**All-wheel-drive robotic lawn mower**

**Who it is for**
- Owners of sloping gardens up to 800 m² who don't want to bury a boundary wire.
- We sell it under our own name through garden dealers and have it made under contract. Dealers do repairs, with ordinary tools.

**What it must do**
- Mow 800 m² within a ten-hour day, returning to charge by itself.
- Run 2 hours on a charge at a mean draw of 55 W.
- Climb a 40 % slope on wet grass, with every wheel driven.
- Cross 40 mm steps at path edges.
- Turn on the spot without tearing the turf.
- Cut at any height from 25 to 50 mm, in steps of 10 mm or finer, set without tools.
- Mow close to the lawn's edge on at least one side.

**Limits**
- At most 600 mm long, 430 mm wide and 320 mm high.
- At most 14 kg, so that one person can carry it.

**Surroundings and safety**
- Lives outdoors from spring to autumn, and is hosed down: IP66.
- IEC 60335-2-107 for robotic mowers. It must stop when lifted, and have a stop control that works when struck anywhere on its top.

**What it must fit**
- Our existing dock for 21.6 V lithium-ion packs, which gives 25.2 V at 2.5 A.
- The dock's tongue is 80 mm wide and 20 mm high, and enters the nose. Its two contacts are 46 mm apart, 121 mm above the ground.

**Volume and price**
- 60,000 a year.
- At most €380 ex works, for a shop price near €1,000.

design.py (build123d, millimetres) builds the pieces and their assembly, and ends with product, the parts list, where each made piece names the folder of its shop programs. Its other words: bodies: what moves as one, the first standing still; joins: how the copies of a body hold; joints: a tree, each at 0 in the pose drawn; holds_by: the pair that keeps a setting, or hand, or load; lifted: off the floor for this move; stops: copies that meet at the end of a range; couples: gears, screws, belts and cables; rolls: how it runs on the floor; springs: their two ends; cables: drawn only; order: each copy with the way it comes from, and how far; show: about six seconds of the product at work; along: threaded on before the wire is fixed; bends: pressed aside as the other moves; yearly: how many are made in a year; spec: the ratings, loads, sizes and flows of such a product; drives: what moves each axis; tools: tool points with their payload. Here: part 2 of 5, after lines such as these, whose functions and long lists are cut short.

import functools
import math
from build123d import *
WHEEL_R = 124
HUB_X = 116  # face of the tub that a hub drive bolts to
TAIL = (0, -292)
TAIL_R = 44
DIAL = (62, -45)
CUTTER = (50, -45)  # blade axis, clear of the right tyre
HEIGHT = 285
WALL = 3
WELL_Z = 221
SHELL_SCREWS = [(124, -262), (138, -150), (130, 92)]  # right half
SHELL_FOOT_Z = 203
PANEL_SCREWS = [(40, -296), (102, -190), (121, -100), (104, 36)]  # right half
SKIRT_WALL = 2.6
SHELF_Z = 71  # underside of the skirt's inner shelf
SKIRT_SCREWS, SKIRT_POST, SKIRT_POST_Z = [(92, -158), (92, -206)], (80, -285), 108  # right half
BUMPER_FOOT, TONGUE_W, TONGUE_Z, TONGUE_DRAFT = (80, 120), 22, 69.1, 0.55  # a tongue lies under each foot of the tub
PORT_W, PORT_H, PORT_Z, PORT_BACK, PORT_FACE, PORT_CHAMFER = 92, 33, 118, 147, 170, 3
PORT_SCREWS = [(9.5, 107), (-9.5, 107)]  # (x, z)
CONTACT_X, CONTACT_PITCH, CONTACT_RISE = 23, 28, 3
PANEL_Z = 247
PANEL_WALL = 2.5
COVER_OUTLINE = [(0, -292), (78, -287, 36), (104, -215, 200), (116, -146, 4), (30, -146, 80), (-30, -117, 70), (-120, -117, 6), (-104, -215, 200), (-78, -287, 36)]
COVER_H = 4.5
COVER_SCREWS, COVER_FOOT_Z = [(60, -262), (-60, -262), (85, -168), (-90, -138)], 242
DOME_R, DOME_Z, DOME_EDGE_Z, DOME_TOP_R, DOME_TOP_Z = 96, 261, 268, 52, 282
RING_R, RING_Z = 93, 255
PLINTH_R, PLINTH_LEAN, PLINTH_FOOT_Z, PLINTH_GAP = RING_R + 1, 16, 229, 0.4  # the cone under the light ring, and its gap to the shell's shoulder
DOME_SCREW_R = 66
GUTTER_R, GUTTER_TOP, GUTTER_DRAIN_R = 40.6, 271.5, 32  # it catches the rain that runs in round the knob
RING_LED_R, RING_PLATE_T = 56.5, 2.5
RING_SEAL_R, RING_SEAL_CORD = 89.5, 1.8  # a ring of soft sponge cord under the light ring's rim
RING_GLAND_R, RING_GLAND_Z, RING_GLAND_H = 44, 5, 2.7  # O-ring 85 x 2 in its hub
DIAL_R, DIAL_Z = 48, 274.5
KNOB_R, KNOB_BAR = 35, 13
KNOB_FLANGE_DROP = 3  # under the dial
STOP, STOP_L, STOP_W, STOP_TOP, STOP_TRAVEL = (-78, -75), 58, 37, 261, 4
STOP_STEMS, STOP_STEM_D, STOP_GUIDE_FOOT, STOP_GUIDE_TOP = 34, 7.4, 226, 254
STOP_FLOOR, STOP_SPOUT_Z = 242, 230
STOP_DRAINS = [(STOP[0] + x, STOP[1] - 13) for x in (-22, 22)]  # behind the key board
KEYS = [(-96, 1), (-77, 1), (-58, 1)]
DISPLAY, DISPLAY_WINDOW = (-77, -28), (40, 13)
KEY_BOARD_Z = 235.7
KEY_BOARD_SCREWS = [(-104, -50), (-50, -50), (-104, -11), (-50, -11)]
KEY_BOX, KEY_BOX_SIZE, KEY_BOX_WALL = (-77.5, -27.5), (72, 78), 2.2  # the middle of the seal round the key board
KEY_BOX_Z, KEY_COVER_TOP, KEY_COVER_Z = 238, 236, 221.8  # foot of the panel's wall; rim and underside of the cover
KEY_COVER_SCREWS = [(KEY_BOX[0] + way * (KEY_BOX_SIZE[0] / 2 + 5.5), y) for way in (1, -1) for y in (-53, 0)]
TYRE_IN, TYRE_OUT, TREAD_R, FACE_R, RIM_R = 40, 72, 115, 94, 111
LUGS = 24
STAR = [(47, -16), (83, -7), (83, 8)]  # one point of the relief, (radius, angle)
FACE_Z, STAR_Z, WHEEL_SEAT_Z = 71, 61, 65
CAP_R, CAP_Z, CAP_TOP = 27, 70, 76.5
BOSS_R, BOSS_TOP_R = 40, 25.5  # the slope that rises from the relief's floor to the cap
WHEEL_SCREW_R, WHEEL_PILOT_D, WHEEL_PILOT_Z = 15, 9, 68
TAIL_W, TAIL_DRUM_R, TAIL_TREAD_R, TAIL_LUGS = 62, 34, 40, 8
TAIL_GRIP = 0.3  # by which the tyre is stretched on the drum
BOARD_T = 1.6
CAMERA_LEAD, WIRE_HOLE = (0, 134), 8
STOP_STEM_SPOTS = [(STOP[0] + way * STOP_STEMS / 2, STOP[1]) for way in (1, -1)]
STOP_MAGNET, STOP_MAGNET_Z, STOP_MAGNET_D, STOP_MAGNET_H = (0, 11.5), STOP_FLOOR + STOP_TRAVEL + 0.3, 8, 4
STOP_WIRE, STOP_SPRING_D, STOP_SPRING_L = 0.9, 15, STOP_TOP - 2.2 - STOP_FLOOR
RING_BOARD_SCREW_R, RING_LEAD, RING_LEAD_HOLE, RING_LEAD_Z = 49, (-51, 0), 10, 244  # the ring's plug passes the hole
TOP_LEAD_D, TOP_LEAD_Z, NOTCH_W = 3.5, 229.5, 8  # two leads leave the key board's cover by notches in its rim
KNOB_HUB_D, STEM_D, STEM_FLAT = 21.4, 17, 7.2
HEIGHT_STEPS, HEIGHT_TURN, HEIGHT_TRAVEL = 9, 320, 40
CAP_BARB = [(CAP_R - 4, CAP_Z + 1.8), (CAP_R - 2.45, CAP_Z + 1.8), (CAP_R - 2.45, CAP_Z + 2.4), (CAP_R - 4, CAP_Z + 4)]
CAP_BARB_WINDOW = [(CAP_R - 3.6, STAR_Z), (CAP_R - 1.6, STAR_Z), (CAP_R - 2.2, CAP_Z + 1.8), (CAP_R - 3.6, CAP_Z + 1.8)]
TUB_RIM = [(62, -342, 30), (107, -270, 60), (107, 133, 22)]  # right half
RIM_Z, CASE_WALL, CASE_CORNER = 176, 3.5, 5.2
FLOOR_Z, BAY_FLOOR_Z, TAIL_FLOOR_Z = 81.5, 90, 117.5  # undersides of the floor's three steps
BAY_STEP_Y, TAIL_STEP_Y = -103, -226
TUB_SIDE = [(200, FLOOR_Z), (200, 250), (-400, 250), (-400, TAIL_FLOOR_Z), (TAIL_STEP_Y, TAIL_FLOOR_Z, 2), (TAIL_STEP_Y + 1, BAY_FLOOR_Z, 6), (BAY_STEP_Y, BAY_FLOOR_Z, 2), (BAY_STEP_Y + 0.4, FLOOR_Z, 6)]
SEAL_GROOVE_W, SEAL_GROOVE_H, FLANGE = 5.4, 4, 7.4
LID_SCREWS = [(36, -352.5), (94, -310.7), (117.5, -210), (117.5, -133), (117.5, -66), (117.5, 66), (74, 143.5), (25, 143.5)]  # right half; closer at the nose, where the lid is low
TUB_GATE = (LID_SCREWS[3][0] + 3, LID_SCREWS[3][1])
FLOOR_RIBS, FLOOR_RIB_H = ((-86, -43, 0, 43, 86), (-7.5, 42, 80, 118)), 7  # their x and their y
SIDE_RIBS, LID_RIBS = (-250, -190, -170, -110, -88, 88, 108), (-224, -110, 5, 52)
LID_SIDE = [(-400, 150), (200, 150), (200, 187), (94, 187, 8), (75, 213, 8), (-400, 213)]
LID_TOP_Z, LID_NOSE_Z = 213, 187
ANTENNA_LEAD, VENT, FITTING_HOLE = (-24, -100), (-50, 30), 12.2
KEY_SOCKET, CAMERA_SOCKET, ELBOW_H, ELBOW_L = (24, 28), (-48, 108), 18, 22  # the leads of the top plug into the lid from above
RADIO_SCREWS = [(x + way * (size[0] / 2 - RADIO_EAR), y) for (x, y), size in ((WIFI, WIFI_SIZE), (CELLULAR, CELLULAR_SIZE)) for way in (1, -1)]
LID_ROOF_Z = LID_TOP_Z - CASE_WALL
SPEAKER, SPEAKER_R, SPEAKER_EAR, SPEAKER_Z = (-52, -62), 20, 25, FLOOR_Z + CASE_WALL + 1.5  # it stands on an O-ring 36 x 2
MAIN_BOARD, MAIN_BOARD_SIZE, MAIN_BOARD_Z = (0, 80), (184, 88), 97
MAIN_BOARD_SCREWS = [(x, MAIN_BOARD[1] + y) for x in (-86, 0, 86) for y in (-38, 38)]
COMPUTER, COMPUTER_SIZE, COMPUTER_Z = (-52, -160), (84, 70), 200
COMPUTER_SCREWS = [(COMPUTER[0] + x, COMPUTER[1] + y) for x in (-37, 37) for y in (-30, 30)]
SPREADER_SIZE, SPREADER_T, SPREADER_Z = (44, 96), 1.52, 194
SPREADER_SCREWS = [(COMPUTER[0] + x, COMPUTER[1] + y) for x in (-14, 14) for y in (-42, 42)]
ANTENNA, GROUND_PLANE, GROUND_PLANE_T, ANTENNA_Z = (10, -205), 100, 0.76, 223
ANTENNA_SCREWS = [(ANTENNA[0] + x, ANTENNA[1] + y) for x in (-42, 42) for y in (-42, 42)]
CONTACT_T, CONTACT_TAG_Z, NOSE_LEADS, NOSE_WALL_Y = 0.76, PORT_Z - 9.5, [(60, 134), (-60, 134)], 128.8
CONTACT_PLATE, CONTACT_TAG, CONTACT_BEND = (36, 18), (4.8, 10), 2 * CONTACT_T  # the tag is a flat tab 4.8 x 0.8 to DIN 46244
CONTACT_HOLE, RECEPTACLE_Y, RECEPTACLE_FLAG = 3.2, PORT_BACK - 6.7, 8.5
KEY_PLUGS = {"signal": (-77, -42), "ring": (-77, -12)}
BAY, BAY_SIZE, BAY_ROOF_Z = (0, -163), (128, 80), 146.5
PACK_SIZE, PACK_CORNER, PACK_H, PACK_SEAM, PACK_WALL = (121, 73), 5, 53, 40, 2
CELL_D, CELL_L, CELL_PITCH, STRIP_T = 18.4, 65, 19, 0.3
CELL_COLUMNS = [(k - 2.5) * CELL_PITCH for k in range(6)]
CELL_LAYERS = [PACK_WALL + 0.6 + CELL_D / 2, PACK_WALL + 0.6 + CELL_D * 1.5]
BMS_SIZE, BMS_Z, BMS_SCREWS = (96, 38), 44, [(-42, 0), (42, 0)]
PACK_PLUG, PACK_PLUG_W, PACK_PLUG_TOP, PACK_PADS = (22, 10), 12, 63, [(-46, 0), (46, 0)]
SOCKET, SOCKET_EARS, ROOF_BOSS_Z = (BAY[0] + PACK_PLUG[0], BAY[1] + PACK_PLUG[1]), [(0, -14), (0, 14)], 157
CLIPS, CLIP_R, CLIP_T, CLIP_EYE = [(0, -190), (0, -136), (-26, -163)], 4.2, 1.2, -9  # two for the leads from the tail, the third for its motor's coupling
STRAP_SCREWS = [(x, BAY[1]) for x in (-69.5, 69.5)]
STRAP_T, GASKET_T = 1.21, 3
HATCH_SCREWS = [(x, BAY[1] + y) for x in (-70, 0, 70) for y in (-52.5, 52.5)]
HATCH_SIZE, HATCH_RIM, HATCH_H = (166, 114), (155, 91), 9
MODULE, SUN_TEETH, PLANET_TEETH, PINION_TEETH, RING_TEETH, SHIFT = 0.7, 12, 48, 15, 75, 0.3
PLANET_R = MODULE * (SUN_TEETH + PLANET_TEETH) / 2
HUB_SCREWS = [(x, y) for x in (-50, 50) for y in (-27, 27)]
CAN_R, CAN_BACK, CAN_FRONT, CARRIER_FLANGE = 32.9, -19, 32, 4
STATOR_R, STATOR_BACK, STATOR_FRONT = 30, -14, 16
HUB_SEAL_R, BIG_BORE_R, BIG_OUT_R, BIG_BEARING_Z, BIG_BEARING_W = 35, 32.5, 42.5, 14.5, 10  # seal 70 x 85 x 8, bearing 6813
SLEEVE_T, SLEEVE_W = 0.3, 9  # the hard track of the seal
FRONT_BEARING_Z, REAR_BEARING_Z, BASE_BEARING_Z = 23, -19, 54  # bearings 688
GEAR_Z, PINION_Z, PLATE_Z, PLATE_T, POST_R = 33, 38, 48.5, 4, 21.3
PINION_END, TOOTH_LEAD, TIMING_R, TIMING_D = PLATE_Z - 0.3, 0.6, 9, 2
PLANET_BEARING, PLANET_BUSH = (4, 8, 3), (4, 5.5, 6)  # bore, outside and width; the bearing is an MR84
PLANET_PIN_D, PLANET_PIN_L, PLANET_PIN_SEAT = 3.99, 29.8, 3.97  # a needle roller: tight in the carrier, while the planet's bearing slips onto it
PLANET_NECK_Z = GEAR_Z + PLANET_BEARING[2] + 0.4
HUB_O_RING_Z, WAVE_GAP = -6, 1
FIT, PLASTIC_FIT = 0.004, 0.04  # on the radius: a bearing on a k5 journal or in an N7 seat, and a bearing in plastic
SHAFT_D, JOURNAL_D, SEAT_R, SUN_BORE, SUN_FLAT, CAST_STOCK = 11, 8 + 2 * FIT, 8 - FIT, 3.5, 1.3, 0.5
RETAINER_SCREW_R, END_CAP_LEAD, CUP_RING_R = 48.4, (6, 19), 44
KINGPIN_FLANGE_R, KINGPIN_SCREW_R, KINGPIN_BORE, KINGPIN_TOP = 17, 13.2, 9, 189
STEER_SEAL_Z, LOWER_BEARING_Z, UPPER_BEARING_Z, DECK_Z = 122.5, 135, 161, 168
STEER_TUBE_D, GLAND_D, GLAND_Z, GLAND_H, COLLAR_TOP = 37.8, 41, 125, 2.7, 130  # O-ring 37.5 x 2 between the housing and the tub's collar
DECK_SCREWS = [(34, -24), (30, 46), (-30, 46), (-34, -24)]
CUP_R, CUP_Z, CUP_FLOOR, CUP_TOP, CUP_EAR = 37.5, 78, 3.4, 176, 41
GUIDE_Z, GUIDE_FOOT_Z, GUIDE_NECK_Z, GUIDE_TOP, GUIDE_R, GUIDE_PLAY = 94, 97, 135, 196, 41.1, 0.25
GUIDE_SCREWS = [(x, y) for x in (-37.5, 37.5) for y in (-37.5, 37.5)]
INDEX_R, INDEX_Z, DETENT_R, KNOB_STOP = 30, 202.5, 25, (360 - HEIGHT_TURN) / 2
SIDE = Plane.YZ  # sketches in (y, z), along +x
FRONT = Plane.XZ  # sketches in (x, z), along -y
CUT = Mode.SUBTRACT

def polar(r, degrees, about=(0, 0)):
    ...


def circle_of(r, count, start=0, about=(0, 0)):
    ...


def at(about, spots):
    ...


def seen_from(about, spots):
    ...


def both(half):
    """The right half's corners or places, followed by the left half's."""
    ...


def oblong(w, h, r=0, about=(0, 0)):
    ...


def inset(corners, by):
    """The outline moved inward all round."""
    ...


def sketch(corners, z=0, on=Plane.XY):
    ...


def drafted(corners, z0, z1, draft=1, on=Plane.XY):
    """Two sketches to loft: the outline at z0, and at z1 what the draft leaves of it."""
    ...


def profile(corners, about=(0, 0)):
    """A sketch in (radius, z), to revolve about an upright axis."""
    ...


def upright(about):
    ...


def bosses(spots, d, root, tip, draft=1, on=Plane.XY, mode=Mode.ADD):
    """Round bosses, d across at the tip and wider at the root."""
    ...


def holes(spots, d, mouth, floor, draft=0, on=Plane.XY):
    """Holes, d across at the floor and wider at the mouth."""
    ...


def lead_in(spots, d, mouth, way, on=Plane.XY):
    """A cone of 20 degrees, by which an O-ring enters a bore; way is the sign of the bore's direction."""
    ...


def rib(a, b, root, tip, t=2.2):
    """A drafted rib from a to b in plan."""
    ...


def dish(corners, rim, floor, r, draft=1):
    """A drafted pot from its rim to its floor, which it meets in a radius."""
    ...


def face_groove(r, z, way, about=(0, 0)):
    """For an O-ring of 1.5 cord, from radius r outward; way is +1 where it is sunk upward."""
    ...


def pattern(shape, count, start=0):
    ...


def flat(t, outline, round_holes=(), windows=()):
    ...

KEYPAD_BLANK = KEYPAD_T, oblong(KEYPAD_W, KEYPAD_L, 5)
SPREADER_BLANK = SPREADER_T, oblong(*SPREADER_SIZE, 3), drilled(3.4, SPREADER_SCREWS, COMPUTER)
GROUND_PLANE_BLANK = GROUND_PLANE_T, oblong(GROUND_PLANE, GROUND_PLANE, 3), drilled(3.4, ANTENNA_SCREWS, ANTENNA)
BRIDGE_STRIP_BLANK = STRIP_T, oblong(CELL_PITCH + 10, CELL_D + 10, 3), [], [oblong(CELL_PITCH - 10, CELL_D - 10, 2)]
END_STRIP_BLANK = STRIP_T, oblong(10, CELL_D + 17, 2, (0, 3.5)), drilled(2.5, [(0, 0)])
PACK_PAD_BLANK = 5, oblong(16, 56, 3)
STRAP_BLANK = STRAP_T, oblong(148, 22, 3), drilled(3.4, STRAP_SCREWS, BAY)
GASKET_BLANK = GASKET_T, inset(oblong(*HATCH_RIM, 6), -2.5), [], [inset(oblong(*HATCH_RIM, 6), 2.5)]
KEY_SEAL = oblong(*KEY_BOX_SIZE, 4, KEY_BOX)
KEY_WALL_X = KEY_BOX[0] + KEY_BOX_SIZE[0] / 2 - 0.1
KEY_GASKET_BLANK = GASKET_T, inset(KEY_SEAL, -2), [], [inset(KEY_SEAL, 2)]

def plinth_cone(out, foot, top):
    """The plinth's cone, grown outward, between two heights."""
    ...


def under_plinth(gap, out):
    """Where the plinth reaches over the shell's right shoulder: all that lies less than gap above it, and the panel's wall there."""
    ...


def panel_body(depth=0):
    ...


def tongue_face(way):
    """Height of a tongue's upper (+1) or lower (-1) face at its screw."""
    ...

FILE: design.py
@functools.cache
def make_top_panel():
    t, well = PANEL_WALL, oblong(STOP_L + 1.4, STOP_W + 1.4, 7.7, STOP)
    with BuildPart() as panel:
        add(panel_body())
        add(plinth_cone(0, PLINTH_FOOT_Z, RING_Z))
        add(panel_room(t), mode=CUT)
        add(under_plinth(PLINTH_GAP, 0.5), mode=CUT)
        face_groove(RING_SEAL_R - 0.25, RING_Z, -1, DIAL)
        # Bosses on the shell, under the dome and over the key board
        for spot in both(PANEL_SCREWS):
            add(Solid.make_cone(3.5, 3.9, 32, Plane((*spot, WELL_Z))) & panel_room(t / 2))
            add(Solid.make_cone(1.45, 1.13, 32, Plane((*spot, WELL_Z))) & panel_room(t - 0.3), mode=CUT)
        bosses(KEY_BOARD_SCREWS, 6, PANEL_Z - 1, KEY_BOARD_Z + BOARD_T)
        holes(KEY_BOARD_SCREWS, 2.15, KEY_BOARD_Z + BOARD_T, PANEL_Z - t + 0.3, 0.6)
        bosses(circle_of(RING_BOARD_SCREW_R, 3, 90, DIAL), 6, RING_Z - 1, RING_Z - 10)
        holes(circle_of(RING_BOARD_SCREW_R, 3, 90, DIAL), 2.3, RING_Z, RING_Z - 8.5)
        holes(circle_of(DOME_SCREW_R, 4, 45, DIAL), 4, RING_Z, RING_Z - 4)
        holes([DIAL], KNOB_HUB_D + 0.5, RING_Z, RING_Z - 4)
        bosses(at(DIAL, [RING_LEAD]), RING_LEAD_HOLE + 4, RING_Z - 1, RING_LEAD_Z)
        holes(at(DIAL, [RING_LEAD]), RING_LEAD_HOLE, RING_LEAD_Z, RING_Z, 0.6)
        # A gutter under the knob drains onto the lid; the light ring's inner O-ring lies on its shoulder
        shoulder = RING_Z + RING_GLAND_Z
        revolve(profile([(GUTTER_R, RING_Z), (GUTTER_R + 2.8, RING_Z), (GUTTER_R + 2.7, shoulder), (GUTTER_R + 1.9, shoulder), (GUTTER_R + 1.75, GUTTER_TOP - 1), (GUTTER_R + 1.3, GUTTER_TOP), (GUTTER_R + 0.3, GUTTER_TOP)], DIAL), upright(DIAL))
        holes(circle_of(GUTTER_DRAIN_R, 4, 45, DIAL), 10, RING_Z, RING_Z - 4)
        # Cups for the antenna cover's bosses
        bosses(COVER_SCREWS, 11, PANEL_Z - 1, COVER_FOOT_Z - t)
        holes(COVER_SCREWS, 6.6, PANEL_Z, COVER_FOOT_Z, 1)
        holes(COVER_SCREWS, 3.4, COVER_FOOT_Z, COVER_FOOT_Z - t)
        # A wall round the key board, and bosses for its cover
        with BuildPart():
            loft(drafted(inset(KEY_SEAL, -KEY_BOX_WALL / 2 + 0.15), KEY_BOX_Z, PANEL_Z, -1), ruled=True)
            loft(drafted(inset(KEY_SEAL, KEY_BOX_WALL / 2 - 0.15), KEY_BOX_Z, PANEL_Z), ruled=True, mode=CUT)
            bosses(KEY_COVER_SCREWS, 6, PANEL_Z, KEY_COVER_TOP)
            add(panel_body(t / 2), mode=Mode.INTERSECT)
        holes(KEY_COVER_SCREWS, 2.3, KEY_COVER_TOP, PANEL_Z - t - 0.6, 0.6)
        # Well of the stop key: the stems' guides rise inside the key, above the rain, and two spouts drain the closed floor
        loft(drafted(inset(well, -t), PANEL_Z - 1, STOP_FLOOR - t), ruled=True)
        loft(drafted(well, STOP_FLOOR, PANEL_Z + 1, -1), ruled=True, mode=CUT)
        for end in (STOP_GUIDE_FOOT, STOP_GUIDE_TOP):
            bosses(STOP_STEM_SPOTS, STOP_STEM_D + 4.2, STOP_FLOOR - 1, end)
        holes(STOP_STEM_SPOTS, STOP_STEM_D + 0.3, STOP_GUIDE_TOP, STOP_GUIDE_FOOT, 0.6)
        bosses(STOP_DRAINS, 8.4, STOP_FLOOR - 1, STOP_SPOUT_Z)
        holes(STOP_DRAINS, 5, STOP_SPOUT_Z, STOP_FLOOR, 0.6)
        # Openings under the keypad
        holes(KEYS, 15, PANEL_Z, PANEL_Z - 4)
        extrude(sketch(oblong(*DISPLAY_WINDOW, 1, DISPLAY), PANEL_Z), -4, mode=CUT)
    return panel.part


@functools.cache
def panel_room(t):
    with BuildPart() as room:
        add(plinth_cone(-1.04 * t, WELL_Z - 1, RING_Z - t))
        add(panel_body(t))
    return room.part


@functools.cache
def make_antenna_cover():
    with BuildPart() as cover:
        loft([sketch(inset(COVER_OUTLINE, by), PANEL_Z + z) for by, z in ((0, 0), (0.04, 1.1), (0.9, COVER_H - 1.8), (3.2, COVER_H))], ruled=True)
        loft(drafted(inset(COVER_OUTLINE, 2.6), PANEL_Z, PANEL_Z + COVER_H - 2.3, 20), ruled=True, mode=CUT)
        bosses(COVER_SCREWS, 6, PANEL_Z + COVER_H - 1, COVER_FOOT_Z, 0.6)
        holes(COVER_SCREWS, 2.25, COVER_FOOT_Z, PANEL_Z + COVER_H - 1.6, 0.6)
    return cover.part


def make_keypad():
    return flat(*KEYPAD_BLANK)


def key_notch(grow=0):
    """In the rim of the key board's cover, in (y, z) about a lead."""
    half, top = NOTCH_W / 2 + grow, KEY_COVER_TOP - TOP_LEAD_Z
    return both([(half - 0.5, -half, half - 1), (half + 0.5, top)])


def make_key_board_cover():
    """With the keypad above and a gasket on its rim, it shuts in the key board and the stop key's Hall switches."""
    t, low, top = KEY_BOX_WALL, KEY_COVER_Z, KEY_COVER_TOP
    with BuildPart() as cover:
        add(dish(inset(KEY_SEAL, -t / 2), top, low, 3))
        for x, y in KEY_COVER_SCREWS:
            loft(drafted(oblong(10, 8, 3, (x - math.copysign(1, x - KEY_BOX[0]), y)), top, top - t), ruled=True)
        add(dish(inset(KEY_SEAL, t / 2), top, low + 2, 1), mode=CUT)
        holes(KEY_COVER_SCREWS, 3.4, top, top - t)
        for _, y in KEY_PLUGS.values():
            extrude(sketch(key_notch(), -t, Plane((KEY_WALL_X, y, TOP_LEAD_Z), x_dir=(0, 1, 0), z_dir=(1, 0, 0))), 2 * t, mode=CUT)
    return cover.part


def make_key_gasket():
    return flat(*KEY_GASKET_BLANK)


def make_light_ring():
    """It roofs the ring board, on a sponge cord and an O-ring. The LEDs shine up onto the side of a groove, which turns their light outward through the plate to the rim."""
    top, t, led, gland, z = DOME_Z - RING_Z, RING_PLATE_T, RING_LED_R, RING_GLAND_R, RING_GLAND_Z
    lip = z + RING_GLAND_H
    hub = [(gland + 2.6, z + t), (gland + 2.5, lip + 1.5), (GUTTER_R + 2.2, lip + 1.5), (GUTTER_R + 2.2, lip), (gland, lip), (gland, z + 0.4), (gland + 0.5, z - 1), (gland + 1.9, z - 1), (gland + 2, z)]
    with BuildPart() as light:
        revolve(profile([(led - 2, top - t), (RING_SEAL_R - 0.7, top - t, 1), (RING_SEAL_R - 0.5, 0), (RING_R, 0), (RING_R - 0.2, top), (led + 1.5, top), (led, top - 1.4), (led - 0.8, top - 1.4), (led - 3.4, z + t), *hub, (led - 4, z)]), Axis.Z)
        bosses(circle_of(DOME_SCREW_R, 4, 45), 7.6, top - 1, 0)
        holes(circle_of(DOME_SCREW_R, 4, 45), 4, top, 0)
    return light.part


def make_dome():
    r, z, t = DOME_TOP_R, DOME_TOP_Z, 2.4
    with BuildPart() as dome:
        revolve(profile([(DOME_R - 0.5, DOME_Z), (DOME_R - 0.7, DOME_EDGE_Z + 0.3, 2), (r, z, 6), (DIAL_R + 1.5, z, 1), (DIAL_R + 0.9, DIAL_Z, 0.8), (KNOB_R + 0.3, DIAL_Z), (KNOB_R + 0.3, DIAL_Z - t),
                         (DIAL_R + 3.1, DIAL_Z - t, 3.2), (DIAL_R + 3.7, z - t, 1.2), (RING_R - 1.4, DOME_EDGE_Z - 1.1, 1.5), (RING_R - 1.2, DOME_Z)]), Axis.Z)
        bosses(circle_of(DOME_SCREW_R, 4, 45), 7, 276, DOME_Z)
        holes(circle_of(DOME_SCREW_R, 4, 45), 2.7, DOME_Z, 273.5, 0.6)
    return dome.part


def make_dial():
    with BuildPart() as dial:
        revolve(profile([(KNOB_R + 0.5, 0), (DIAL_R, 0), (DIAL_R, 1.8), (KNOB_R + 0.5, 1.8)]), Axis.Z)
        # A long tick for each 5 mm of height, and short ones between
        for k in range(4 * (HEIGHT_STEPS - 1) + 1):
            length = 3 if k % 4 else 7
            tick = sketch(oblong(length, 1, 0, (DIAL_R - 2 - length / 2, 0)), 1.8).rotate(Axis.Z, 270 + k * HEIGHT_TURN / (4 * (HEIGHT_STEPS - 1)))
            extrude(tick, -0.4, mode=CUT)
    return dial.part


def make_knob():
    top, seat, t = DIAL_Z + 1.8, DIAL_Z - KNOB_FLANGE_DROP, 2.2
    with BuildPart() as knob:
        revolve(profile([(0, 267), (21, 267, 18), (KNOB_R - 2.5, top), (KNOB_R - 0.1, top), (KNOB_R, seat, 0.8), (KNOB_R + 4, seat), (KNOB_R + 4, seat - 2), (KNOB_R - 3.6, seat - 2), (22, 267 - t, 18), (0, 267 - t)]), Axis.Z)
        with BuildPart(mode=Mode.PRIVATE) as bar:
            loft([sketch(oblong(KNOB_BAR + 2, 2 * KNOB_R - 3, 3), 265), sketch(oblong(KNOB_BAR, 2 * KNOB_R - 5, 3), HEIGHT - 1), sketch(oblong(KNOB_BAR - 2, 2 * KNOB_R - 7, 2), HEIGHT)], ruled=True)
            revolve(profile([(0, 266), (21.5, 266), (KNOB_R, top - 2), (KNOB_R, HEIGHT), (0, HEIGHT)]), Axis.Z, mode=Mode.INTERSECT)
        add(bar.part)
        # Hub with a flat in its bore; it stands on the panel
        revolve(profile([(0, 266), (KNOB_HUB_D / 2 + 1.4, 266), (KNOB_HUB_D / 2 + 1.2, RING_Z), (KNOB_HUB_D / 2, RING_Z), (KNOB_HUB_D / 2, RING_Z - 3), (0, RING_Z - 3)]), Axis.Z)
        with BuildPart(mode=CUT):
            bosses([(0, 0)], STEM_D - 0.2, RING_Z - 3, HEIGHT - t, 0.6)
            loft(drafted(oblong(30, 10, 0, (0, STEM_FLAT + 4.9)), HEIGHT, RING_Z - 4, 0.6), ruled=True, mode=CUT)
            for side in (1, -1):
                loft(drafted(oblong(10, 30, 0, (side * (KNOB_BAR / 2 + 3), 0)), HEIGHT, 267 - t, 2), ruled=True, mode=CUT)
        # The bar is cored on both sides of the hub
        with BuildPart(mode=CUT):
            loft(drafted(oblong(KNOB_BAR - 2.6, 2 * KNOB_R - 9, 1.5), 264, HEIGHT - t, 2), ruled=True)
            bosses([(0, 0)], KNOB_HUB_D + 2.8, HEIGHT, 263, 0.6, mode=CUT)
        extrude(sketch([(0, -30), (2.2, -18), (-2.2, -18)], HEIGHT), -0.4, mode=CUT)  # pointer
    return knob.part


def make_stop_key():
    rim, t = STOP_FLOOR + STOP_TRAVEL, 2.2
    stems = [(x - STOP[0], 0) for x, _ in STOP_STEM_SPOTS]
    with BuildPart() as key:
        loft([sketch(inset(oblong(STOP_L, STOP_W, 7), by), z) for by, z in ((0, rim), (0.5, STOP_TOP - 3), (1.4, STOP_TOP - 1), (3.5, STOP_TOP))], ruled=True)
        loft(drafted(inset(oblong(STOP_L, STOP_W, 7), t), rim, STOP_TOP - t, 3), ruled=True, mode=CUT)
        # Two long stems that guide it, and a seat for the magnet
        bosses(stems, STOP_STEM_D, STOP_TOP - 1, STOP_GUIDE_FOOT, 0.6)
        holes(stems, 2.4, STOP_GUIDE_FOOT, STOP_FLOOR + 14, 0.55)
        bosses([STOP_MAGNET], STOP_MAGNET_D + 3.4, STOP_TOP - 1, STOP_MAGNET_Z)
        holes([STOP_MAGNET], STOP_MAGNET_D - 1.4, STOP_MAGNET_Z, STOP_TOP - t, 0.6)
        holes([STOP_MAGNET], STOP_MAGNET_D + 0.06, STOP_MAGNET_Z, STOP_MAGNET_Z + STOP_MAGNET_H, 1)
    return key.part


def make_stop_spring():
    # One on each stem of the stop key
    with BuildPart() as coil:
        revolve(profile(oblong(STOP_WIRE, STOP_SPRING_L, 0, ((STOP_SPRING_D - STOP_WIRE) / 2, STOP_SPRING_L / 2))), Axis.Z)
    return coil.part


# ---- Drive wheel
def star(by, radii):
    return inset([(*polar(r, a + 72 * k), radius) for k in range(5) for (r, a), radius in zip(STAR, radii)], by)


def barb_windows():
    return pattern(Solid.revolve(profile(CAP_BARB_WINDOW), 16, Axis.Z), 5, 28)


@functools.cache
def make_wheel():
    rim_top = TYRE_OUT - 4
    with BuildPart() as wheel:
        revolve(profile([(0, FACE_Z), (FACE_R - 0.1, FACE_Z), (FACE_R, rim_top, 1.5), (RIM_R - 0.4, rim_top), (RIM_R, TYRE_IN + 1), (RIM_R - 3, TYRE_IN + 1), (RIM_R - 3.8, rim_top - WALL, 1.5),
                         (FACE_R - 3, rim_top - WALL), (FACE_R - 3.2, FACE_Z - WALL, 1.5), (0, FACE_Z - WALL)]), Axis.Z)
        # The five-pointed relief
        loft([sketch(star(-2.2, (4, 3, 3)), FACE_Z - 2), sketch(star(3.4, (4, 5, 5)), STAR_Z - WALL)], ruled=True)
        # A ring round the hub drive and ribs from it to the rim
        revolve(profile([(50.6, FACE_Z - 2), (53.2, FACE_Z - 2), (52.8, TYRE_IN + 5), (51, TYRE_IN + 5)]), Axis.Z)
        spoke = rib((51.8, 0), (RIM_R - 2, 0), rim_top + 0.5, TYRE_IN + 6, 2.4) - Solid.revolve(profile([(FACE_R - 1, rim_top - 1), (RIM_R, rim_top - 1), (RIM_R, FACE_Z), (FACE_R - 1, FACE_Z)]), 360, Axis.Z)
        add(pattern(spoke, 15, 0.5))
        loft([sketch(star(0, (5, 4, 4)), FACE_Z), sketch(star(5.2, (5, 7, 7)), STAR_Z)], ruled=True, mode=CUT)
        # A sloping boss carries the cap; the screws lie in a well under it, inside a collar with the cap's barbs over their windows
        collar, seat = CAP_R - 3.6, WHEEL_SEAT_Z
        revolve(profile([(0, STAR_Z - 1), (BOSS_R + 1.5, STAR_Z - 1), (BOSS_TOP_R, CAP_Z), (collar, CAP_Z), (collar - 0.1, CAP_Z + 4), (collar - 1.9, CAP_Z + 4), (collar - 2.1, seat + WALL, 1.5), (0, seat + WALL)]), Axis.Z)
        revolve(profile([(0, STAR_Z - WALL), (BOSS_R - 1, STAR_Z - WALL), (BOSS_TOP_R + 2, seat, 4), (0, seat)]), Axis.Z, mode=CUT)
        add(barb_windows(), mode=CUT)
        add(pattern(Solid.revolve(profile(CAP_BARB), 14, Axis.Z), 5, 29))
        holes(circle_of(WHEEL_SCREW_R, 5), 4.5, WHEEL_SEAT_Z + 4, WHEEL_SEAT_Z - 1)
        holes([(0, 0)], WHEEL_PILOT_D + 0.5, seat + WALL, seat)
    return wheel.part


def make_wheel_cap():
    """A thin disc with a bead inside its rim; the rim stands out over the wheel's boss, where a blade can prise it off."""
    r, z = CAP_R, CAP_Z
    with BuildPart() as cap:
        revolve(profile([(0, CAP_TOP), (r - 0.3, CAP_TOP, 3), (r, z), (r - 2.2, z), (r - 2.8, z + 0.7), (r - 2.8, z + 1.6), (r - 2.35, z + 1.6), (r - 2.4, CAP_TOP - 2, 1), (0, CAP_TOP - 2)]), Axis.Z)
    return cap.part

@functools.cache
def make_tyre():
    middle = (TYRE_IN + TYRE_OUT) / 2
    with BuildPart() as tyre:
        revolve(profile([(FACE_R, TYRE_OUT - 4, 1.5), (FACE_R - 0.1, FACE_Z), (FACE_R + 1, TYRE_OUT), (TREAD_R - 3, TYRE_OUT), (TREAD_R - 0.5, TYRE_OUT - 2.5), (TREAD_R, middle), (TREAD_R - 0.5, TYRE_IN),
                         (RIM_R - 1.5, TYRE_IN), (RIM_R - 1.5, TYRE_IN + 1), (RIM_R, TYRE_IN + 1), (RIM_R - 0.4, TYRE_OUT - 4)]), Axis.Z)
        # Two staggered rows of lugs
        lug = lambda foot, tip, r, z: sketch([(TREAD_R - 2, -foot), (r, -tip), (r, tip), (TREAD_R - 2, foot)], z)
        for end, start in ((TYRE_OUT - 3, 0), (TYRE_IN + 1, 180 / LUGS)):
            add(pattern(Solid.make_loft([lug(5, 3.2, WHEEL_R, middle).outer_wire(), lug(4.6, 2.8, WHEEL_R - 1.2, end).outer_wire()], True), LUGS, start))
    return tyre.part


@functools.cache
def make_tail_tyre():
    half = TAIL_W / 2
    with BuildPart() as tyre:
        revolve(profile([(TAIL_DRUM_R - TAIL_GRIP, -half), (TAIL_TREAD_R, -half, 2), (TAIL_TREAD_R, half, 2), (TAIL_DRUM_R - TAIL_GRIP, half)]), Axis.Z)
        # Blocks along both edges, and hollow ones between them
        block = lambda corners, slope: Solid.make_loft([f.outer_wire() for f in drafted(corners, TAIL_TREAD_R - 1.5, TAIL_R, slope, SIDE)], True)
        for side in (1, -1):
            add(pattern(block([(y, side * z) for y, z in ((-9, 14), (-4, 8), (4, 8), (9, 14), (9, 28), (-9, 28))], 25), TAIL_LUGS))
        add(pattern(block(oblong(19, 12), 26), TAIL_LUGS, 180 / TAIL_LUGS))
        dimple = Solid.make_loft([f.outer_wire() for f in drafted(oblong(10, 3.6), TAIL_R, TAIL_R - 2, 28, SIDE)], True)
        add(pattern(dimple, TAIL_LUGS, 180 / TAIL_LUGS), mode=CUT)
        add(pattern(tail_key(half), 4))
    return tyre.part


def tail_key(half):
    # One of the ribs by which the drum drives the tyre
    return Solid.extrude(sketch([(TAIL_DRUM_R + 1, -3.5), (TAIL_DRUM_R + 1, 3.5), (TAIL_DRUM_R - 1.5, 2), (TAIL_DRUM_R - 1.5, -2)], -half), (0, 0, 2 * half))


# ---- Chassis
def case_body(walls, side, depth):
    """Drafted walls, cut to a side outline, which they meet in a radius."""
    pot = Solid.make_loft([f.outer_wire() for f in walls], True) & Solid.extrude(sketch(inset(side, depth), -150, SIDE), (300, 0, 0))
    at_rim = lambda shape: any(abs(corner.Z - RIM_Z) < 0.01 for corner in shape.vertices())
    return pot.fillet(CASE_CORNER - depth, {e for wall in pot.faces() if at_rim(wall) for e in wall.edges() if not at_rim(e)})


@functools.cache
def tub_body(depth):
    """The tub's outside, or with depth its room: a drafted pot whose floor climbs in two steps."""
    return case_body(drafted(inset(both(TUB_RIM), depth), RIM_Z, FLOOR_Z - 1), TUB_SIDE, depth)


@functools.cache
def make_tub():
    rim, floor, bay_floor, tail_floor = both(TUB_RIM), FLOOR_Z + CASE_WALL, BAY_FLOOR_Z + CASE_WALL, TAIL_FLOOR_Z + CASE_WALL
    bay, mounts, posts = oblong(*BAY_SIZE, 4, BAY), at((0, WHEEL_R), HUB_SCREWS), at(TAIL, DECK_SCREWS)
    with BuildPart() as tub:
        add(tub_body(0))
        loft([*drafted(inset(rim, -FLANGE), RIM_Z, RIM_Z - SEAL_GROOVE_H - WALL), sketch(inset(rim, 1), RIM_Z - SEAL_GROOVE_H - WALL - 0.6)], ruled=True)
        bosses(both(LID_SCREWS), 8, RIM_Z, RIM_Z - 13)
        for x, y in both([(TUB_RIM[-1][0], y) for y in SIDE_RIBS]):
            side, low = math.copysign(1, x), tail_floor + 6 if y < TAIL_STEP_Y else bay_floor + 2
            loft([sketch(oblong(8, 2.6, 0, (x + 2.6 * side, y)), RIM_Z - 6), sketch(oblong(3.4, 1.1 if y > TAIL_STEP_Y else 1.7, 0, (x - 0.9 * side, y)), low)], ruled=True)
        # Ribbed mounts for the hub drives
        for side in (1, -1):
            root, face = 104.5 * side, HUB_X * side
            bosses([(0, WHEEL_R)], 2 * CAN_R + 6.6, root, face, on=SIDE)
            bosses(mounts, 10, root, face, on=SIDE)
            for y, z in HUB_SCREWS:
                way = math.degrees(math.atan2(z, y))
                web = [polar(r, way + math.degrees(w / r), (0, WHEEL_R)) for r, w in ((35, -1.3), (54, -1.3), (54, 1.3), (35, 1.3))]
                loft(drafted(web, root, face - side, 1, SIDE), ruled=True)
        bosses(PORT_SCREWS, 8.5, -130.5, WALL - PORT_BACK, on=FRONT)
        add(tub_body(CASE_WALL), mode=CUT)
        # Ribs on the floor; the first passes under the hub drives
        add([rib((x, FLOOR_RIBS[1][0] - 3), (x, 129), floor - 1, floor + FLOOR_RIB_H) for x in FLOOR_RIBS[0]])
        add([rib((-103.5, y), (103.5, y), floor - 1, floor + FLOOR_RIB_H - (0.2 if k else 2)) for k, y in enumerate(FLOOR_RIBS[1])])
        # Groove for the lid's seal
        with BuildPart(mode=CUT):
            loft(drafted(inset(rim, -SEAL_GROOVE_W), RIM_Z, RIM_Z - SEAL_GROOVE_H), ruled=True)
            loft(drafted(rim, RIM_Z, RIM_Z - SEAL_GROOVE_H, -1), ruled=True, mode=CUT)
        holes(both(LID_SCREWS), 2.9, RIM_Z, RIM_Z - 11.5, 0.6)
        for side in (1, -1):
            holes([(0, WHEEL_R)], 2 * CAN_R + 0.3, HUB_X * side, 100 * side, 0.5, SIDE)
            lead_in([(0, WHEEL_R)], 2 * CAN_R + 0.3, HUB_X * side, -side, SIDE)
            holes(mounts, 5, HUB_X * side, (HUB_X - 9.5) * side, on=SIDE)
        holes(PORT_SCREWS, 2.9, WALL - PORT_BACK, WALL - PORT_BACK + 11.5, 0.6, FRONT)
        holes(NOSE_LEADS, WIRE_HOLE, -134, -127, on=FRONT)
        bosses(both([BUMPER_FOOT]), 8.4, floor - 1, tongue_face(1))
        holes(both([BUMPER_FOOT]), 2.9, tongue_face(1), FLOOR_Z + 0.5, 0.6)
        # Battery bay, open from below
        add(dish(inset(bay, -CASE_WALL), BAY_FLOOR_Z + 1, BAY_ROOF_Z + CASE_WALL, CASE_CORNER))
        bosses(HATCH_SCREWS + STRAP_SCREWS, 8.4, BAY_FLOOR_Z + 1, BAY_FLOOR_Z + 10)
        add(dish(bay, BAY_FLOOR_Z, BAY_ROOF_Z, CASE_CORNER - CASE_WALL), mode=CUT)
        # Ribs in the bay that locate the pack
        for a, b in (((PACK_SIZE[0] / 2, 20), (BAY_SIZE[0] / 2, 20)), ((35, PACK_SIZE[1] / 2), (35, BAY_SIZE[1] / 2))):
            for i, j in ((1, 1), (1, -1), (-1, 1), (-1, -1)):
                add(rib(*at(BAY, [(i * x, j * y) for x, y in (a, b)]), BAY_ROOF_Z + 1, BAY_ROOF_Z - 30))
        holes(HATCH_SCREWS + STRAP_SCREWS, 4, BAY_FLOOR_Z, BAY_FLOOR_Z + 8)
        # On its roof, the pack's socket and three cable clips
        fixings = at(SOCKET, SOCKET_EARS) + at((CLIP_EYE, 0), CLIPS)
        bosses(fixings, 6.4, BAY_ROOF_Z + 1, ROOF_BOSS_Z)
        holes(fixings, 2.15, ROOF_BOSS_Z, ROOF_BOSS_Z - 8.2, 0.6)
        extrude(sketch(oblong(PACK_PLUG_W + 5.6, PACK_PLUG_W + 5.6, 1, SOCKET), BAY_ROOF_Z), CASE_WALL, mode=CUT)
        # Collar for the cutter's seal, and bosses for its guide
        bosses([CUTTER], 95.6, floor - 1, GUIDE_Z + 1)
        bosses(at(CUTTER, GUIDE_SCREWS), 8.5, floor - 1, GUIDE_FOOT_Z)
        holes([CUTTER], 89.4, GUIDE_Z + 1, floor + 1, 0.5)
        holes([CUTTER], 2 * CUP_R + 1, floor + 1, FLOOR_Z, 1)
        holes(at(CUTTER, GUIDE_SCREWS), 2.9, GUIDE_FOOT_Z, floor, 0.6)
        # Collar and hollow posts for the steering; the collar pilots the housing's foot, under a gland for its O-ring
        bosses([TAIL], GLAND_D + 5.4, tail_floor - 1, COLLAR_TOP)
        holes([TAIL], STEER_TUBE_D + 0.2, GLAND_Z, tail_floor, 0.6)
        holes([TAIL], GLAND_D, COLLAR_TOP, GLAND_Z, 0.6)
        lead_in([TAIL], GLAND_D, COLLAR_TOP, -1)
        holes([TAIL], 2 * KINGPIN_FLANGE_R + 0.8, tail_floor, TAIL_FLOOR_Z)
        bosses(posts, 9.4, tail_floor - 1, DECK_Z - WALL)
        holes(posts, 5.4, TAIL_FLOOR_Z, DECK_Z - 17, 1)
        holes(posts, 2.9, DECK_Z - WALL, DECK_Z - 15, 0.6)
        # Main board, speaker and skirt
        ears = at(SPEAKER, [(0, SPEAKER_EAR), (0, -SPEAKER_EAR)])
        bosses(MAIN_BOARD_SCREWS, 6.4, floor - 1, MAIN_BOARD_Z)
        holes(MAIN_BOARD_SCREWS, 2.15, MAIN_BOARD_Z, floor, 0.6)
        bosses([SPEAKER], 2 * SPEAKER_R + 4.6, floor - 1, floor + 3)
        bosses(ears, 6.4, floor - 1, SPEAKER_Z + 9)
        holes([SPEAKER], 2 * SPEAKER_R + 0.6, floor + 3, floor)
        holes(ears, 2.15, SPEAKER_Z + 9, SPEAKER_Z, 0.6)
        holes([SPEAKER, *circle_of(9, 6, 0, SPEAKER)], 3.5, floor, FLOOR_Z)
        bosses(both(SKIRT_SCREWS), 8.4, bay_floor - 1, SHELF_Z + SKIRT_WALL)
        holes(both(SKIRT_SCREWS), 2.9, SHELF_Z + SKIRT_WALL, BAY_FLOOR_Z, 0.6)
        bosses(both([SKIRT_POST]), 8.4, tail_floor - 1, SKIRT_POST_Z)
        bosses(both([SKIRT_POST]), 8.4, tail_floor - 1, tail_floor + 2.5)
        holes(both([SKIRT_POST]), 2.9, SKIRT_POST_Z, tail_floor, 0.6)
    return tub.part


@functools.cache
def lid_body(depth):
    return case_body(drafted(inset(both(TUB_RIM), CASE_WALL + 0.4 + depth), RIM_Z, 230, 3), LID_SIDE, depth)


@functools.cache
def make_lid():
    rim, roof, t = both(TUB_RIM), LID_ROOF_Z, CASE_WALL
    with BuildPart() as lid:
        add(lid_body(0))
        loft(drafted(inset(rim, -FLANGE), RIM_Z, RIM_Z + t), ruled=True)
        bosses(both(LID_SCREWS), 10, RIM_Z, RIM_Z + t)
        # Hollow posts for the shell, each on an ear with a web
        for x, y in both(SHELL_SCREWS):
            inner = math.copysign(100, x)
            loft(drafted(oblong(abs(x - inner) + 8, 16, 2, ((x + inner + math.copysign(8, x)) / 2, y)), RIM_Z, RIM_Z + t), ruled=True)
            loft(drafted(oblong(abs(x - inner) + 2, 2.6, 0, ((x + inner) / 2 - math.copysign(2, x), y)), RIM_Z + 1, LID_NOSE_Z - 1 if y > 0 else SHELL_FOOT_Z - 4), ruled=True)
        bosses(both(SHELL_SCREWS), 13.6, RIM_Z, SHELL_FOOT_Z)
        holes(both(SHELL_SCREWS), 8.6, RIM_Z, SHELL_FOOT_Z - t, 1)
        holes(both(SHELL_SCREWS), 4.4, SHELL_FOOT_Z, SHELL_FOOT_Z - t)
        holes(both(LID_SCREWS), 4.4, RIM_Z + t, RIM_Z)
        loft(drafted(oblong(6, 9, 0, (TUB_GATE[0] + 1.2, TUB_GATE[1])), RIM_Z, RIM_Z + 0.8, 10), ruled=True, mode=CUT)  # room for the stub of the tub's gate
        # A lip that drops inside the tub's rim
        loft(drafted(inset(rim, t + 0.4), RIM_Z, RIM_Z - 4, 6), ruled=True)
        add(lid_body(t), mode=CUT)
        loft(drafted(inset(rim, 2 * t + 0.4), RIM_Z, RIM_Z - 4, -3), ruled=True, mode=CUT)
        add([rib((-99.5, y), (99.5, y), roof + 1, roof - 5.5) for y in LID_RIBS] + [rib((0, LID_RIBS[0]), (0, LID_RIBS[-1]), roof + 1, roof - 5.3)])
        # Bearing of the height spindle
        bosses([DIAL], STEM_D + 6.4, roof + 1, INDEX_Z + 3.1)
        bosses([DIAL], STEM_D + 6.4, roof + 1, LID_TOP_Z + 8)
        holes([DIAL], STEM_D + 0.25, LID_TOP_Z + 8, INDEX_Z + 3.1, 0.5)
        lead_in([DIAL], STEM_D + 0.25, INDEX_Z + 3.1, 1)
        # Bosses for the computer, its heat spreader and the antennas
        for spots, tip, floor in ((COMPUTER_SCREWS + RADIO_SCREWS, COMPUTER_Z, roof), (SPREADER_SCREWS, SPREADER_Z, roof), (ANTENNA_SCREWS, ANTENNA_Z, LID_TOP_Z)):
            bosses(spots, 6.2, roof + 1, tip)
            holes(spots, 2.1, tip, floor, 0.6)
        holes([ANTENNA_LEAD], WIRE_HOLE, LID_TOP_Z, roof)
        holes([KEY_SOCKET, VENT], FITTING_HOLE, LID_TOP_Z, roof)
        holes([CAMERA_SOCKET], FITTING_HOLE, LID_NOSE_Z, LID_NOSE_Z - t)
    return lid.part


def make_lid_seal():
    rim = both(TUB_RIM)
    with BuildPart() as seal:
        loft(drafted(inset(rim, 0.9 - SEAL_GROOVE_W), 0, SEAL_GROOVE_H + 1, 2), ruled=True)
        loft(drafted(inset(rim, -0.9), 0, SEAL_GROOVE_H + 1, -2), ruled=True, mode=CUT)
    return seal.part


def make_charging_contact():
    """A plate with a tab bent back from its lower edge, on which the charging lead's receptacle is pushed before the bumper goes on."""
    t, r, low, (wide, deep) = CONTACT_T, CONTACT_BEND, CONTACT_TAG_Z - PORT_Z - CONTACT_T / 2, CONTACT_TAG
    with BuildPart() as contact:
        extrude(sketch(oblong(*CONTACT_PLATE, 2, (0, CONTACT_RISE))), t)
        extrude(sketch([(-5, 0), (-5, t), (low, t, r + t), (low, -deep), (low + t, -deep), (low + t, 0, r)], -wide / 2, SIDE), wide)
        holes([(x, CONTACT_RISE) for x in (-CONTACT_PITCH / 2, CONTACT_PITCH / 2)], CONTACT_HOLE, t, 0)
    return contact.part


def make_heat_spreader():
    return flat(*SPREADER_BLANK)


def make_ground_plane():
    return flat(*GROUND_PLANE_BLANK)


# ---- Battery
def make_pack_tray():
    case, t = oblong(*PACK_SIZE, PACK_CORNER), PACK_WALL
    with BuildPart() as tray:
        add(dish(case, PACK_SEAM, 0, 1.5 * t, 0.6))
        add(dish(inset(case, t), PACK_SEAM, t, t / 2, 0.6), mode=CUT)
        add([rib((1.6 - PACK_SIZE[0] / 2, y), (PACK_SIZE[0] / 2 - 1.6, y), 1.5, 7, 1.8) for y in (-25, 25)])
        holes([(x, CELL_LAYERS[0]) for x in CELL_COLUMNS], CELL_D + 0.06, -27, 27, on=FRONT)
        # Ribs that hold the cell block end to end
        for x in (-55, 55):
            for side in (1, -1):
                loft(drafted(oblong(1.6, 2.6, 0, (x, side * (CELL_L / 2 + STRIP_T + 1.4))), 1.8, PACK_SEAM - 6, 0.5), ruled=True)
    return tray.part


def make_pack_cover():
    case, t = oblong(*PACK_SIZE, PACK_CORNER), PACK_WALL
    with BuildPart() as cover:
        add(dish(case, PACK_SEAM, PACK_H, 1.5 * t))
        loft(drafted(inset(case, t + 0.15), PACK_SEAM, PACK_SEAM - 2, 3), ruled=True)
        add(dish(inset(case, t + 1.4), PACK_SEAM - 2, PACK_H - t, t / 2), mode=CUT)
        # Two ribs on each cell, with ways for the wires between them
        add([rib((x - 6, y), (x + 6, y), PACK_H - 1, PACK_SEAM - 4.5, 2) for x in CELL_COLUMNS for y in (-25, 25)])
        holes([(x, CELL_LAYERS[1]) for x in CELL_COLUMNS], CELL_D + 0.06, -27, 27, on=FRONT)
        bosses(BMS_SCREWS, 4.8, PACK_H - 1, BMS_Z + BOARD_T)
        holes(BMS_SCREWS, 1.75, BMS_Z + BOARD_T, PACK_H - 1.3)
        extrude(sketch(oblong(PACK_PLUG_W + 0.6, PACK_PLUG_W + 0.6, 0.5, PACK_PLUG), PACK_H), -t, mode=CUT)
    return cover.part


def make_bridge_strip():
    """Joins two columns of two cells."""
    return flat(*BRIDGE_STRIP_BLANK)


def make_end_strip():
    return flat(*END_STRIP_BLANK)


def make_pack_pad():
    return flat(*PACK_PAD_BLANK)


def make_battery_strap():
    return flat(*STRAP_BLANK)


def make_hatch_gasket():
    return flat(*GASKET_BLANK)


def make_battery_hatch():
    """The pack is changed in the workshop, with the mower switched off and disc and shield taken off."""
    edge, rim, screws, low = oblong(*HATCH_SIZE, 8), oblong(*HATCH_RIM, 6), seen_from(BAY, HATCH_SCREWS), -HATCH_H
    with BuildPart() as hatch:
        loft(drafted(edge, -0.3, low), ruled=True)
        loft(drafted(inset(edge, 2), -0.3, low + 2.5), ruled=True, mode=CUT)
        with BuildPart():
            loft(drafted(inset(rim, -1.3), low + 1, -0.65 * GASKET_T), ruled=True)
            loft(drafted(inset(rim, 1.3), low + 1, -0.65 * GASKET_T, -1), ruled=True, mode=CUT)
        bosses(screws, 7, low + 1, 0)
        holes(screws, 3.3, low, 0, 0.6)
    return hatch.part


# ---- Hub drive
def gear(module, teeth, shift=0, backlash=0.08, tip=1.0, root=1.25, z=0):
    """Involute teeth at 20 degrees, one of them on +x."""
    pitch, alpha = module * teeth / 2, math.radians(20)
    base, outer, inner = pitch * math.cos(alpha), pitch + module * (tip + shift), pitch - module * (root - shift)
    involute = lambda a: math.tan(a) - a
    half = lambda r: math.degrees((module * (math.pi / 2 + 2 * shift * math.tan(alpha)) - backlash) / (2 * pitch) + involute(alpha) - involute(math.acos(base / max(r, base))))
    start, edges = max(base, inner), []
    for k in range(teeth):
        p = lambda r, way, turn=0: Vector(*polar(r, 360 * (k + turn) / teeth + way * half(r)))
        for way in (-1, 1):
            edges.append(Edge.make_three_point_arc(p(start, way), p((start * 0.6 + outer * 0.4), way), p(outer, way)))
            edges += [Edge.make_line(p(inner, way), p(start, way))] if inner < base else []
        edges += [Edge.make_line(p(outer, -1), p(outer, 1)), Edge.make_line(p(inner, 1), p(inner, -1, 1))]
    face = Face(Wire(edges))
    return (face if face.normal_at().Z > 0 else -face).moved(Location((0, 0, z)))


def flatted(d, flat, z=0):
    """A round with one flat, which faces +y."""
    x = math.sqrt(d * d / 4 - flat * flat)
    return Face(Wire([Edge.make_three_point_arc((-x, flat, z), (0, -d / 2, z), (x, flat, z)), Edge.make_line((x, flat, z), (-x, flat, z))]))


# The carrier's turned faces, each from its mouth inward
SLEEVE_SEAT_R = HUB_SEAL_R - SLEEVE_T + 0.03
CARRIER_NOSE = [(BIG_BORE_R - 0.5, CAN_FRONT), (BIG_BORE_R + 2 * FIT, CAN_FRONT - 0.5), (BIG_BORE_R + 2 * FIT, BIG_BEARING_Z), (SLEEVE_SEAT_R - 0.4, BIG_BEARING_Z), (SLEEVE_SEAT_R, BIG_BEARING_Z - 1), (SLEEVE_SEAT_R, CARRIER_FLANGE + 0.5)]
CARRIER_CAN = [(CAN_R - 0.6, CAN_BACK), (CAN_R, CAN_BACK + 1.5), (CAN_R, 0)]
CARRIER_BORE = [(STATOR_R + 0.5, CAN_BACK), (STATOR_R, CAN_BACK + 0.5), (STATOR_R, STATOR_FRONT), (28.2, STATOR_FRONT)]
CARRIER_SEAT = [(8.3, FRONT_BEARING_Z), (SEAT_R, FRONT_BEARING_Z + 0.3), (SEAT_R, FRONT_BEARING_Z + 5), (6.4, FRONT_BEARING_Z + 5)]
# (radius of the floor, lower edge, width) for O-ring 63 x 2 and retaining ring DIN 471-65
CARRIER_GROOVES = [(31.55, HUB_O_RING_Z - 1.3, 2.65), (31, BIG_BEARING_Z + BIG_BEARING_W, 2.65)]


def as_cast(corners, stock, out, up):
    """Turned faces with stock and draft on each round; the metal grows by out along the radius, and by up along z."""
    grown = []
    for (r0, z0), (r1, z1) in zip(corners, corners[1:]):
        if r0 == r1:
            mouth = corners[0][1] if not grown else grown[-1][1]
            grown += [(r0 + out * stock, mouth), (r0 + out * (stock + 0.025 * abs(z1 - mouth)), z1 + up * stock)]
    return grown


def bored(seat, stock, up):
    """A seat that ends at a shoulder: as it is bored, or with stock as the tool leaves it."""
    return [*as_cast(seat, stock, -1, up), (seat[-1][0], seat[-1][1] + up * stock)] if stock else seat


def carrier_body(stock=0):
    """The carrier as turned, or with stock as it is cast."""
    s, nose, can, bore, seat = stock, CARRIER_NOSE, CARRIER_CAN, CARRIER_BORE, CARRIER_SEAT
    if stock:
        nose, can, bore, seat = as_cast(nose, s, 1, 1), as_cast(can, s, 1, -1), as_cast(bore, s, -1, -1), as_cast(seat, s, -1, -1)
        can[0], bore[0] = (can[0][0], CAN_BACK - s), (bore[0][0], CAN_BACK - s)
        bore, seat = [*bore, (CARRIER_BORE[-1][0], bore[-1][1])], [*seat, (CARRIER_SEAT[-1][0], seat[-1][1])]
    with BuildPart(mode=Mode.PRIVATE) as carrier:
        revolve(profile([*can, (37.5, -s), (37.35, nose[-1][1]), *nose[::-1], (6.2, CAN_FRONT), *seat[::-1], (11.3, FRONT_BEARING_Z), (11.6, CAN_FRONT - 3.5), (27.6, CAN_FRONT - 3.5), *bore[::-1]]), Axis.Z)
        for x, y in HUB_SCREWS:
            ear = [(r * math.cos(a) - w * math.sin(a), r * math.sin(a) + w * math.cos(a), c) for a in [math.atan2(y, x)] for r, w, c in ((35.6, -9, 0), (62.5, -5.5, 5), (62.5, 5.5, 5), (35.6, 9, 0))]
            loft(drafted(ear, -s, CARRIER_FLANGE, 2), ruled=True)
        holes(HUB_SCREWS, 4.5, CARRIER_FLANGE, -1, 1.5)
        bosses(circle_of(PLANET_R, 3), 8, CAN_FRONT - 1, CAN_FRONT - 10, 3)
        bosses(circle_of(PLANET_R, 3), 5.4, CAN_FRONT - 1, GEAR_Z, 3)
        bosses(circle_of(POST_R, 3, 60), 5.9, CAN_FRONT - 1, PLATE_Z + s, 1.2)
    return carrier.part


@functools.cache
def make_carrier():
    with BuildPart() as carrier:
        add(carrier_body())
        for (floor, z, w), mouth in zip(CARRIER_GROOVES, (CAN_R + 1, BIG_BORE_R + 1)):
            revolve(profile([(floor, z), (mouth, z), (mouth, z + w), (floor, z + w)]), Axis.Z, mode=CUT)
        holes(circle_of(PLANET_R, 3), PLANET_PIN_SEAT, GEAR_Z, CAN_FRONT - 11)
        holes(circle_of(PLANET_R + TIMING_R, 3), TIMING_D, CAN_FRONT, CAN_FRONT - 2.5)  # for the pins that time the planets
        holes(circle_of(POST_R, 3, 60), 3, PLATE_Z, PLATE_Z - 8)
        holes(circle_of(POST_R, 3, 60), 2.5, PLATE_Z, PLATE_Z - 9.5)
    return carrier.part


# The base bearing is pressed into the cup, and slips onto this spigot as the cup goes on
PLATE_SPIGOT = [(3.3, BASE_BEARING_Z + 5), (3.99, BASE_BEARING_Z + 4.2), (3.99, BASE_BEARING_Z), (5.2, BASE_BEARING_Z)]


def carrier_plate_body(stock=0):
    """The plate as turned, or with stock as it is cast."""
    top = PLATE_Z + PLATE_T
    spigot = [*as_cast(PLATE_SPIGOT, stock, 1, 1), (PLATE_SPIGOT[-1][0], BASE_BEARING_Z + stock)] if stock else PLATE_SPIGOT
    with BuildPart(mode=Mode.PRIVATE) as carrier_plate:
        revolve(profile([(2.2, PLATE_Z), (25.3, PLATE_Z), (25.15, top), (5.3, top), *spigot[::-1], (0, BASE_BEARING_Z + 5), (0, BASE_BEARING_Z + 1), (1.7, BASE_BEARING_Z + 1)]), Axis.Z)
    return carrier_plate.part


def make_carrier_plate():
    with BuildPart() as carrier_plate:
        add(carrier_plate_body())
        holes(circle_of(PLANET_R, 3), 4.02, PLATE_Z + PLATE_T, PLATE_Z)
        holes(circle_of(PLANET_R, 3), 4.02, PLATE_Z, PLATE_Z + 0.5, 45)
        holes(circle_of(POST_R, 3, 60), 3.4, PLATE_Z + PLATE_T, PLATE_Z)
    return carrier_plate.part


# The end cap's turned faces, each from the stator's side outward. Its flange stops on the can's rim; the bearing floats in its seat, on a wave washer
END_CAP_BACK, END_CAP_BOSS, END_CAP_FLOOR = CAN_BACK - 2.5, CAN_BACK - 7, REAR_BEARING_Z - WAVE_GAP
END_CAP_RIM = [(STATOR_R - 0.4, STATOR_BACK - 0.5), (STATOR_R + 0.04, STATOR_BACK - 1.2), (STATOR_R + 0.04, CAN_BACK), (CAN_R - 0.6, CAN_BACK)]
END_CAP_SEAT = [(8.4, STATOR_BACK), (8.01, STATOR_BACK - 0.4), (8.01, END_CAP_FLOOR), (5.8, END_CAP_FLOOR)]


def end_cap_body(stock=0):
    """The cap as turned, or with stock as it is cast. The motor's plug passes any of its three windows."""
    back, low, flange = END_CAP_BACK, END_CAP_BOSS, END_CAP_RIM[-1][0]
    rim, seat = [*as_cast(END_CAP_RIM, stock, 1, 1), (flange, CAN_BACK + stock)] if stock else END_CAP_RIM, bored(END_CAP_SEAT, stock, 1)
    with BuildPart(mode=Mode.PRIVATE) as cap:
        revolve(profile([(0, low), (10.6, low), (10.8, back), (flange + 0.08, back), *rim[::-1], (STATOR_R - 2.5, rim[0][1]), (STATOR_R - 2.65, CAN_BACK), (10.95, CAN_BACK), (10.8, STATOR_BACK), *seat, (5.7, low + 3), (0, low + 3)]), Axis.Z)
        window = Solid.make_loft([f.outer_wire() for f in drafted(oblong(19, 10, 4, (0, END_CAP_LEAD[1])), CAN_BACK, back, 3)], True)
        add(pattern(window, 3), mode=CUT)
    return cap.part


def make_end_cap():
    with BuildPart() as cap:
        add(end_cap_body())
    return cap.part


# The rotor shaft's two ends, each from its tip inward
SUN_Z, SHAFT_TIP = GEAR_Z - 0.5, PINION_Z + 0.5
SHAFT_FRONT = [(SUN_BORE / 2 - 0.3, SHAFT_TIP), (SUN_BORE / 2, SHAFT_TIP - 0.3), (SUN_BORE / 2, SUN_Z), (3.6, SUN_Z), (JOURNAL_D / 2, SUN_Z - 0.4), (JOURNAL_D / 2, FRONT_BEARING_Z), (5, FRONT_BEARING_Z), (SHAFT_D / 2, FRONT_BEARING_Z - 1)]
SHAFT_REAR = [(3.6, REAR_BEARING_Z), (JOURNAL_D / 2, REAR_BEARING_Z + 0.4), (JOURNAL_D / 2, STATOR_BACK), (5, STATOR_BACK), (SHAFT_D / 2, STATOR_BACK + 1)]


def make_rotor_shaft():
    with BuildPart() as shaft:
        revolve(profile([(0, REAR_BEARING_Z), *SHAFT_REAR, *SHAFT_FRONT[::-1], (0, SHAFT_TIP)]), Axis.Z)
        extrude(sketch(oblong(6, 2, 0, (0, SUN_FLAT + 1)), SUN_Z), 8, mode=CUT)
    return shaft.part


def make_sun_gear():
    """It slips onto the shaft, whose flat drives it, and is held there by retaining compound."""
    with BuildPart() as sun:
        extrude(gear(MODULE, SUN_TEETH, SHIFT, z=SUN_Z), SHAFT_TIP - SUN_Z)
        extrude(flatted(SUN_BORE + 0.05, SUN_FLAT + 0.025, SUN_Z), 8, dir=(0, 0, 1), mode=CUT)
    return sun.part

@functools.cache
def make_planet():
    """It runs on a ball bearing under its gear and on a bush under its pinion, whose draft matches the ring's and whose teeth end in a lead-in."""
    (_, seat, width), (_, bush, length) = PLANET_BEARING, PLANET_BUSH
    with BuildPart() as planet:
        extrude(gear(MODULE, PLANET_TEETH, -SHIFT, 0.12, z=GEAR_Z).rotate(Axis.Z, 180 / PLANET_TEETH), PINION_Z - GEAR_Z)
        loft([gear(MODULE, PINION_TEETH, SHIFT, *form) for form in ((0, 1, 1.2, PINION_Z), (0.21, 0.85, 1.35, PINION_END - TOOTH_LEAD), (0.55, 0.3, 1.4, PINION_END))], ruled=True)
        revolve(profile([(6.9, GEAR_Z), (13.6, GEAR_Z), (13.4, GEAR_Z + 2.5), (7.1, GEAR_Z + 2.5)]), Axis.Z, mode=CUT)
        holes([(0, 0)], seat - 2 * PLASTIC_FIT, GEAR_Z, GEAR_Z + width)
        holes([(0, 0)], 5.8, GEAR_Z, PLANET_NECK_Z)
        holes([(0, 0)], 4.4, PINION_END, PLANET_NECK_Z, 1)
        holes([(0, 0)], bush - 0.06, PINION_END, PINION_END - length)
        holes([(TIMING_R, 0)], TIMING_D + 0.1, PINION_Z, GEAR_Z)  # a pin through it into the carrier times the gear as it goes on
    return planet.part
